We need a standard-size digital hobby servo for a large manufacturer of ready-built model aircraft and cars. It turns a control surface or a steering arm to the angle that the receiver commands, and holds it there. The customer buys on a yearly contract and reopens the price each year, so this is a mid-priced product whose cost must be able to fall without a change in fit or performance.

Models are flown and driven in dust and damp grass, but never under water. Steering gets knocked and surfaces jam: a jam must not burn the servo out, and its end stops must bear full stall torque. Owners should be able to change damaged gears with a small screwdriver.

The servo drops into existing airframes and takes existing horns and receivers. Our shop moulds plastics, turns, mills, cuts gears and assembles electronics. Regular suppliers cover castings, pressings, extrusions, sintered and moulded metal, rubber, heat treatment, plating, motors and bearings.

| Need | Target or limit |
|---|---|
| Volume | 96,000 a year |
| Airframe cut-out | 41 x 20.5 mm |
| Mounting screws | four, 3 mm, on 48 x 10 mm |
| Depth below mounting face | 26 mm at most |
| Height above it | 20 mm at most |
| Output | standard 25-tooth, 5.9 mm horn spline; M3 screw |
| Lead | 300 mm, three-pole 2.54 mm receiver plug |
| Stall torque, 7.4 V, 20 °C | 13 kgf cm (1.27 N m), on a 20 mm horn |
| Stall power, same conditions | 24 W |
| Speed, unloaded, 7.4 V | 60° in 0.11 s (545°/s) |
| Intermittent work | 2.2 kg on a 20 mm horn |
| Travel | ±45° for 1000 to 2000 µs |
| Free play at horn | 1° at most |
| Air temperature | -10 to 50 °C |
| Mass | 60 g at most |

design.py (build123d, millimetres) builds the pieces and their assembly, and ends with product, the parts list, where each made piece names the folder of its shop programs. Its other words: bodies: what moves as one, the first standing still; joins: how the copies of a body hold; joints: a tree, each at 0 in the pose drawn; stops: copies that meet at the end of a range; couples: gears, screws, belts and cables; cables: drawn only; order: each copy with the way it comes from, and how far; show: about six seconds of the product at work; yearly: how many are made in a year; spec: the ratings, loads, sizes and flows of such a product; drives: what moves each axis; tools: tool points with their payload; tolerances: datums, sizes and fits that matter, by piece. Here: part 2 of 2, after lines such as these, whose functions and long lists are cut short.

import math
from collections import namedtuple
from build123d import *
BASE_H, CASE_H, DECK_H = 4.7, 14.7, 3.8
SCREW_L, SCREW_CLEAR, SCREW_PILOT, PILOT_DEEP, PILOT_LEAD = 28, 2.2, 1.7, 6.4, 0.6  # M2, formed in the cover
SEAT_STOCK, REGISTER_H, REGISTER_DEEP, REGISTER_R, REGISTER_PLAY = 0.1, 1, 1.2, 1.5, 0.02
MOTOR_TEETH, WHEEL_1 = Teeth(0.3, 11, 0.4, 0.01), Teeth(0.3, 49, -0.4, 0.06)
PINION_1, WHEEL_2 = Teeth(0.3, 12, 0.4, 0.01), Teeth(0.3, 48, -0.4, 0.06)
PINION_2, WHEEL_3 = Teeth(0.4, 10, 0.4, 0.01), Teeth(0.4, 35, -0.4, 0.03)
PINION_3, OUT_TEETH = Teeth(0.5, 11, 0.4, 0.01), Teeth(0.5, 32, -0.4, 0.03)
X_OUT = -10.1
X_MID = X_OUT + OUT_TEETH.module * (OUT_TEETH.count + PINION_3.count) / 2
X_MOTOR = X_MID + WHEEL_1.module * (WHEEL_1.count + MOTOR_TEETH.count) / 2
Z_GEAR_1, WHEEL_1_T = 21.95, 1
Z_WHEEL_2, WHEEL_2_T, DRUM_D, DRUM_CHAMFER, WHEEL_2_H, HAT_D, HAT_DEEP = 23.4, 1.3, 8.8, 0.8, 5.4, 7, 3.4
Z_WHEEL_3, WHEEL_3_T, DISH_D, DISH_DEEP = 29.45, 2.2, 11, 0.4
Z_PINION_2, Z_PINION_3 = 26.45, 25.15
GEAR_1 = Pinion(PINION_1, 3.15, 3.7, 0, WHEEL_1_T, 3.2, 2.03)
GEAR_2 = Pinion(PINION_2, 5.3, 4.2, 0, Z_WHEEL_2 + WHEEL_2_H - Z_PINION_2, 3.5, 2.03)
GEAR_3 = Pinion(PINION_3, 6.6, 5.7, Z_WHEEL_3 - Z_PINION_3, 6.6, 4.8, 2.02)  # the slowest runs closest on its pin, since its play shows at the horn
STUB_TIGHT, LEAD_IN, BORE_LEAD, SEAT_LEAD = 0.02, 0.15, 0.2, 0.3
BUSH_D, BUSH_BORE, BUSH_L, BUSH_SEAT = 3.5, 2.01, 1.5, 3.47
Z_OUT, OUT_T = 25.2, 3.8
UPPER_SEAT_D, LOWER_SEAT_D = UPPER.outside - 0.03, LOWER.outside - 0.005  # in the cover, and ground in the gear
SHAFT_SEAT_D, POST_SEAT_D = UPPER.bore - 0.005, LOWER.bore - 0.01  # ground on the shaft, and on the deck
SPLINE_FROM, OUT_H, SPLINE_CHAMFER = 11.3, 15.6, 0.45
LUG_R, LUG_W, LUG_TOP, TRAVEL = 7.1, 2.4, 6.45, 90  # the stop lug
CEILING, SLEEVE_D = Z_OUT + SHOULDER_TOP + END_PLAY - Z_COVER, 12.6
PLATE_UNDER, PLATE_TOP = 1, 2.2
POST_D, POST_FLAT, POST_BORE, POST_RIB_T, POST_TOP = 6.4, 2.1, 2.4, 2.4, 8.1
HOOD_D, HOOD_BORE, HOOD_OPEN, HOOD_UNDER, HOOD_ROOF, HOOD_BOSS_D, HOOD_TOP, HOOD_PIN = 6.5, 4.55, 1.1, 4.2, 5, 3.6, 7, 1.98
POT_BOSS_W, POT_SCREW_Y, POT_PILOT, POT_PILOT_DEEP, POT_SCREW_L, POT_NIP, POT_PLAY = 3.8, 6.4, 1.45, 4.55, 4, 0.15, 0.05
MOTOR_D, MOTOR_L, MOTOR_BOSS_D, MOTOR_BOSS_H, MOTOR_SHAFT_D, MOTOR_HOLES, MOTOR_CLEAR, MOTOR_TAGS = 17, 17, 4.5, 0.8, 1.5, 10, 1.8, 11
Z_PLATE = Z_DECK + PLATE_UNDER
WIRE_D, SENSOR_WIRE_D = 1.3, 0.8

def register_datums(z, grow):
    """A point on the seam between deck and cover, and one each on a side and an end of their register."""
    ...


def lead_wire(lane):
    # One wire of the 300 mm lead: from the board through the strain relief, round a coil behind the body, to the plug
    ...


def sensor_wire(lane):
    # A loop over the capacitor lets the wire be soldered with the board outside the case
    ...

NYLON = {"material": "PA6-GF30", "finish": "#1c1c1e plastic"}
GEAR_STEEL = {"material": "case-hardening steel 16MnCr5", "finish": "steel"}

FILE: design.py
MOTOR = "coreless DC motor 17 x 17, 7.4 V, 2.2 ohm, 18500 rpm, 10 mN m at stall, knurled shaft"
SENSOR = "servo potentiometer 11 mm, 5k linear, 220 degrees, blade shaft"
LEAD = "servo lead plug, 3 poles at 2.54 mm, keyed, 3.5 A, on 300 mm of 22 AWG ribbon"
UPPER_BEARING, LOWER_BEARING = "ball bearing MR106, 6 x 10 x 2.5", "ball bearing 685, open, 5 x 11 x 3, clearance MC4"
PIN_STEEL = {"material": "hardened steel, 60 HRC", "finish": "ground steel"}
BEARING_STEEL = {"material": "bearing steel 100Cr6", "finish": "steel"}
STALL_NM, SPEED, SWEEP = 1.27, 545, 80
RATED_NM = 0.45  # about a third of stall: held on 0.83 A, lifted on 1.2 A; hard work is for intermittent duty, and the thermistor limits it
CENTRES, STUB_BAND = 0.04, 0.012
ABOVE, BELOW = [0, 0, 1], [0, 0, -1]
# Gear 1 goes straight down midway between the post's flat and the hood's boss, then this far sideways into mesh.
HOOD_SLIP = X_MID - (X_OUT + POST_FLAT + X_MOTOR - HOOD_BOSS_D / 2) / 2

product = {
    "name": "Digital coreless hobby servo, standard size, 13 kgf cm",
    "yearly": 96000,
    "pieces": {
        "Centre case": {"folder": "centre_case", "material": "aluminium 6063-T6", "finish": "#d2601f anodised aluminium"},
        "Base": {"folder": "base", **NYLON},
        "Gear deck": {"folder": "gear_deck", **NYLON},
        "Gear cover": {"folder": "gear_cover", **NYLON},
        "Label": {"folder": "label", "material": "PET", "finish": "#c8351c plastic"},
        "Pin bush": {"folder": "pin_bush", "material": "brass C360", "finish": "brass"},
        "Motor pinion": {"folder": "motor_pinion", "material": "brass C360", "finish": "brass"},
        "First wheel": {"folder": "first_wheel", "material": "aluminium 7075-T6", "finish": "aluminium"},
        "First pinion": {"folder": "first_pinion", **GEAR_STEEL},
        "Second wheel": {"folder": "second_wheel", **GEAR_STEEL},
        "Second pinion": {"folder": "second_pinion", **GEAR_STEEL},
        "Third wheel": {"folder": "third_wheel", **GEAR_STEEL},
        "Third pinion": {"folder": "third_pinion", **GEAR_STEEL},
        "Output gear": {"folder": "output_gear", **GEAR_STEEL, "finish": "nickel"},
        "Sensor coupler": {"folder": "sensor_coupler", "material": "acetal (POM)", "finish": "white plastic"},
        "Strain relief": {"folder": "strain_relief", "material": "rubber NBR", "finish": "black rubber"},
        "Control board": {"folder": "control_board", "material": "FR4", "finish": "green plastic"},
        "Motor insulator": {"folder": "motor_insulator", "material": "PET", "finish": "white plastic"},
        "Board pad": {"folder": "board_pad", "material": "foam", "finish": "dark grey foam"},
        "Motor stator": {"bought": MOTOR, "material": "steel", "finish": "zinc steel", "grams": 15.5,
                         "threads": [{"male": False, "d": 1.6, "pitch": 0.35, "from": [0, y, 0], "to": [0, y, -2.5]} for y in (-MOTOR_HOLES / 2, MOTOR_HOLES / 2)]},
        "Motor rotor": {"bought": MOTOR, "material": "steel", "finish": "copper", "grams": 1.5},
        "Potentiometer": {"bought": SENSOR, "material": "PBT-GF30", "finish": "#2f5a3c plastic", "grams": 0.8},
        "Potentiometer shaft": {"bought": SENSOR, "material": "stainless steel 303", "finish": "stainless steel", "grams": 0.3},
        "Upper bearing inner ring": {"bought": UPPER_BEARING, **BEARING_STEEL, "grams": 0.2},
        "Upper bearing outer ring": {"bought": UPPER_BEARING, **BEARING_STEEL, "grams": 0.4},
        "Lower bearing inner ring": {"bought": LOWER_BEARING, **BEARING_STEEL, "grams": 0.3},
        "Lower bearing outer ring": {"bought": LOWER_BEARING, **BEARING_STEEL, "grams": 0.85},
        "Long gear pin": {"bought": "needle roller 2 x 13.8, DIN 5402-3, hardened and ground", **PIN_STEEL, "grams": 0.35},
        "Short gear pin": {"bought": "needle roller 2 x 9.8, DIN 5402-3, hardened and ground", **PIN_STEEL, "grams": 0.25},
        "Shaft O-ring": {"bought": "ORING 6x1"},
        "Case screw": {"bought": "thread-forming pan head screw 2 x 28, low head 3.5 x 0.9, cross recess", "material": "steel", "finish": "blackened steel", "grams": 0.58,
                       "threads": [{"male": True, "d": 2, "pitch": -0.6, "from": [0, 0, 8 - SCREW_L], "to": [0, 0, -SCREW_L]}]},
        "Motor screw, thread lock": {"bought": "ISO7045 M1.6x3"},
        "Sensor screw": {"bought": "thread-forming washer head screw 1.7 x 4, head 4.2, cross recess", "material": "steel", "finish": "zinc steel", "grams": 0.14,
                         "threads": [{"male": True, "d": 1.7, "pitch": -0.5, "from": [0, 0, 0], "to": [0, 0, -POT_SCREW_L]}]},
        "Receiver plug": {"bought": LEAD, "material": "PA6", "finish": "black plastic", "grams": 0.3},
        "Plug contact": {"bought": LEAD, "material": "phosphor bronze", "finish": "brass", "grams": 0.1},
    },
    "bodies": {
        "housing": ["Centre case-1"],
        "output": ["Output gear-1", "Sensor coupler-1", "Potentiometer shaft-1", "Lower bearing outer ring-1", "Upper bearing inner ring-1"],
        "gear 3": ["Third wheel-1", "Third pinion-1"],
        "gear 2": ["Second wheel-1", "Second pinion-1"],
        "gear 1": ["First wheel-1", "First pinion-1"],
        "rotor": ["Motor rotor-1", "Motor pinion-1"],
    },
    "joins": [
        ["Label-1", "Gear cover-1", "glue"], ["Motor insulator-1", "Motor stator-1", "glue"], ["Board pad-1", "Base-1", "glue"], ["Board pad-2", "Base-1", "glue"],
        ["Pin bush-1", "Gear deck-1", "press"], ["Pin bush-2", "Gear cover-1", "press"], ["Pin bush-3", "Gear cover-1", "press"],
        ["Short gear pin-1", "Gear deck-1", "press"], ["Motor pinion-1", "Motor rotor-1", "press"],
        ["First pinion-1", "First wheel-1", "press"], ["Second pinion-1", "Second wheel-1", "press"], ["Third pinion-1", "Third wheel-1", "press"],
        # The coupler also grips the sensor's blade by its crush ribs, and pulls off it with the output gear
        ["Sensor coupler-1", "Output gear-1", "press"],
        ["Lower bearing outer ring-1", "Output gear-1", "press"], ["Upper bearing outer ring-1", "Gear cover-1", "press"],
        ["Control board-1", "Motor stator-1", "solder"],
    ],
    # The seats that set the gears' centres are milled within these zones about the register: 0.02 each way, where the tightest mesh can close by 0.07.
    "tolerances": {
        "Gear deck": {"datums": register_datums(DECK_H, SEAT_STOCK - REGISTER_PLAY),
                      "features": [{"at": [X_MID, 0, PLATE_TOP - 0.5], "d": BUSH_SEAT, "position": CENTRES},
                                   {"at": [X_MOTOR, 0, HOOD_TOP - 1], "d": HOOD_PIN, "size": "H8", "position": CENTRES},
                                   {"at": [X_OUT - POST_SEAT_D / 2, 0, POST_TOP - 1], "size": "h8", "position": CENTRES}]},
        "Gear cover": {"datums": register_datums(0, SEAT_STOCK),
                       "features": [{"at": [x, 0, CEILING + 1], "d": across, "position": CENTRES}
                                    for x, across in ((X_OUT, UPPER_SEAT_D), (X_MID, BUSH_SEAT), (X_MOTOR, BUSH_SEAT))]},
        # Each stub and its hole are gauged as finished: the wheel must grip, and the bore under it must not close on its pin.
        **{f"{rank} pinion": {"features": [{"at": [p.stub_d / 2, 0, (p.stub_from + p.stub_to) / 2], "size": [-STUB_BAND, STUB_BAND]}]}
           for rank, p in (("First", GEAR_1), ("Second", GEAR_2), ("Third", GEAR_3))},
        **{f"{rank} wheel": {"features": [{"at": [(p.stub_d - STUB_TIGHT) / 2, 0, z], "size": "JS7"}]}
           for rank, p, z in (("First", GEAR_1, WHEEL_1_T / 2), ("Second", GEAR_2, (HAT_DEEP + WHEEL_2_H) / 2), ("Third", GEAR_3, WHEEL_3_T / 2))},
    },
    # Pulses of 1000 to 2000 microseconds command 45 degrees each way, and SWEEP at most. An open wiper is pulled to zero volts, which no
    # angle between the stops gives: the controller then shorts the motor, as it does when it is hot. The stops bear the stall torque.
    "joints": [
        {"name": "output", "type": "hinge", "on": "housing", "moves": "output", "at": [X_OUT, 0, Z_OUT], "axis": ABOVE, "range": [-TRAVEL, TRAVEL]},
        {"name": "gear 3", "type": "hinge", "on": "housing", "moves": "gear 3", "at": [X_MID, 0, Z_WHEEL_3], "axis": ABOVE},
        {"name": "gear 2", "type": "hinge", "on": "housing", "moves": "gear 2", "at": [X_MOTOR, 0, Z_PINION_2], "axis": ABOVE},
        {"name": "gear 1", "type": "hinge", "on": "housing", "moves": "gear 1", "at": [X_MID, 0, Z_GEAR_1], "axis": ABOVE},
        {"name": "rotor", "type": "hinge", "on": "housing", "moves": "rotor", "at": [X_MOTOR, 0, Z_PLATE], "axis": ABOVE},
    ],
    "stops": [{"joint": "output", "at": end, "between": ["Output gear-1", "Gear cover-1"]} for end in (-TRAVEL, TRAVEL)],
    "couples": [
        {"follows": "gear 3", "drive": "output", "ratio": -OUT_TEETH.count / PINION_3.count, "between": ["Third pinion-1", "Output gear-1"]},
        {"follows": "gear 2", "drive": "gear 3", "ratio": -WHEEL_3.count / PINION_2.count, "between": ["Second pinion-1", "Third wheel-1"]},
        {"follows": "gear 1", "drive": "gear 2", "ratio": -WHEEL_2.count / PINION_1.count, "between": ["First pinion-1", "Second wheel-1"]},
        {"follows": "rotor", "drive": "gear 1", "ratio": -WHEEL_1.count / MOTOR_TEETH.count, "between": ["Motor pinion-1", "First wheel-1"]},
    ],
    "drives": [{"joint": "output", "by": ["Motor stator-1", "Motor rotor-1"], "rated": RATED_NM, "peak": STALL_NM, "speed": SPEED, "brake": False}],
    "tools": [{"on": "Output gear-1", "at": [X_OUT, 0, Z_OUT + OUT_H], "payload_kg": 2.2}],  # the rated load on a 20 mm horn
    # Battery rail: 6.0 to 7.4 V (8.4 V at most) from the receiver, 3.2 A at stall, by the red and brown 22 AWG wires to J1.
    # Logic rail: 3.3 V, under 20 mA, from the regulator U2, for the controller U1 and the potentiometer.
    # Motor: H-bridge Q1 to Q4 (well over 5 A), its high side switched by the push-pull driver U3; the motor's tags are soldered into the board at M1.
    # Potentiometer: three wires from RV1; its wiper goes to the controller's ADC0, with R12 to ground.
    # Heat: the thermistor TH1 lies under the motor and goes to ADC1.
    # Jam: when the horn stands still above a third of full drive, the controller cuts back to a third, after 1 s at full drive.
    # Command: the orange wire to J1, then to the controller's capture input. There is no brake, fan or stop button.
    "cables": [
        *[{"d": WIRE_D, "finish": f"{colour} plastic", "through": lead_wire(lane)} for lane, colour in ((-1, "brown"), (0, "red"), (1, "orange"))],
        *[{"d": SENSOR_WIRE_D, "finish": f"{colour} plastic", "through": sensor_wire(lane)} for lane, colour in ((-1, "black"), (0, "white"), (1, "red"))],
    ],
    "order": [
        {"group": "motor", "steps": [{"put": ["Motor stator-1", "Motor rotor-1"]}, {"put": ["Motor pinion-1"], "from": ABOVE, "travel": 5},
                                     {"put": ["Motor insulator-1"], "from": BELOW, "travel": 5}]},
        {"group": "deck", "steps": [
            {"put": ["Gear deck-1"]},
            {"put": ["Pin bush-1", "Short gear pin-1"], "from": ABOVE, "travel": 10},
            {"put": ["Potentiometer-1", "Potentiometer shaft-1"], "from": BELOW, "travel": 30},
            {"put": ["Sensor screw-1", "Sensor screw-2"], "from": BELOW, "travel": 20},
            {"put": ["@motor"], "from": BELOW, "travel": 24},
            {"put": ["Motor screw, thread lock-1", "Motor screw, thread lock-2"], "from": ABOVE, "travel": 18}]},
        {"group": "gear 1", "steps": [{"put": ["First wheel-1"]}, {"put": ["First pinion-1"], "from": ABOVE, "travel": 5}]},
        {"group": "gear 2", "steps": [{"put": ["Second wheel-1"]}, {"put": ["Second pinion-1"], "from": ABOVE, "travel": 5}]},
        {"group": "gear 3", "steps": [{"put": ["Third pinion-1"]}, {"put": ["Third wheel-1"], "from": ABOVE, "travel": 5}]},
        {"group": "output", "steps": [
            {"put": ["Output gear-1"]},
            {"put": ["Sensor coupler-1"], "from": BELOW, "travel": 7},
            {"put": ["Lower bearing inner ring-1", "Lower bearing outer ring-1"], "from": BELOW, "travel": 5},
        ]},
        {"group": "cover", "steps": [
            {"put": ["Gear cover-1"]},
            {"put": ["Pin bush-2", "Pin bush-3", "Shaft O-ring-1"], "from": BELOW, "travel": 14},
            {"put": ["Upper bearing inner ring-1", "Upper bearing outer ring-1"], "from": BELOW, "travel": 13}]},
        {"group": "base", "steps": [{"put": ["Base-1"]}, {"put": ["Board pad-1", "Board pad-2"], "from": ABOVE, "travel": 6}]},
        {"put": ["Centre case-1"]},
        {"put": ["@deck"], "from": ABOVE, "travel": 20},
        {"put": ["Strain relief-1"], "from": BELOW, "travel": 8},
        # Lead and sensor wires are soldered to the board outside the case, and the relief, threaded on the lead, goes in with it
        {"put": ["Receiver plug-1", *[f"Plug contact-{k}" for k in range(1, 4)]], "from": [-1, 0, 0], "travel": 10},
        {"put": ["Control board-1"], "from": BELOW, "travel": 12},
        # Teeth, pins and O-ring are greased as they go in.
        {"put": ["@gear 1"], "path": [[-HOOD_SLIP, 0, 0], [0, 0, 15]]},
        {"put": ["Long gear pin-1"], "from": ABOVE, "travel": 16},
        {"put": ["@gear 2"], "from": ABOVE, "travel": 14},
        {"put": ["@output"], "from": ABOVE, "travel": 12},
        {"put": ["@gear 3"], "from": ABOVE, "travel": 18},
        {"put": ["@cover"], "from": ABOVE, "travel": 20},
        {"put": ["@base"], "from": BELOW, "travel": 8},
        {"put": [f"Case screw-{k}" for k in range(1, 5)], "from": BELOW, "travel": 31},
        {"put": ["Label-1"], "from": ABOVE, "travel": 8},
    ],
    "show": [
        {"move": {"output": 45}, "seconds": 0.8}, {"move": {"output": -45}, "seconds": 1.2},
        {"move": {"output": SWEEP}, "seconds": 1.4}, {"move": {"output": -SWEEP}, "seconds": 1.6}, {"move": {"output": 0}, "seconds": 1},
    ],
    "spec": {
        "grams": 54, "volts": 7.4, "watts": 24, "celsius": [-10, 50],
        "mates": [["Output gear-1", "M3"]],
        "loads": [{"joint": "output", "newton_metres": STALL_NM}],
    },
}
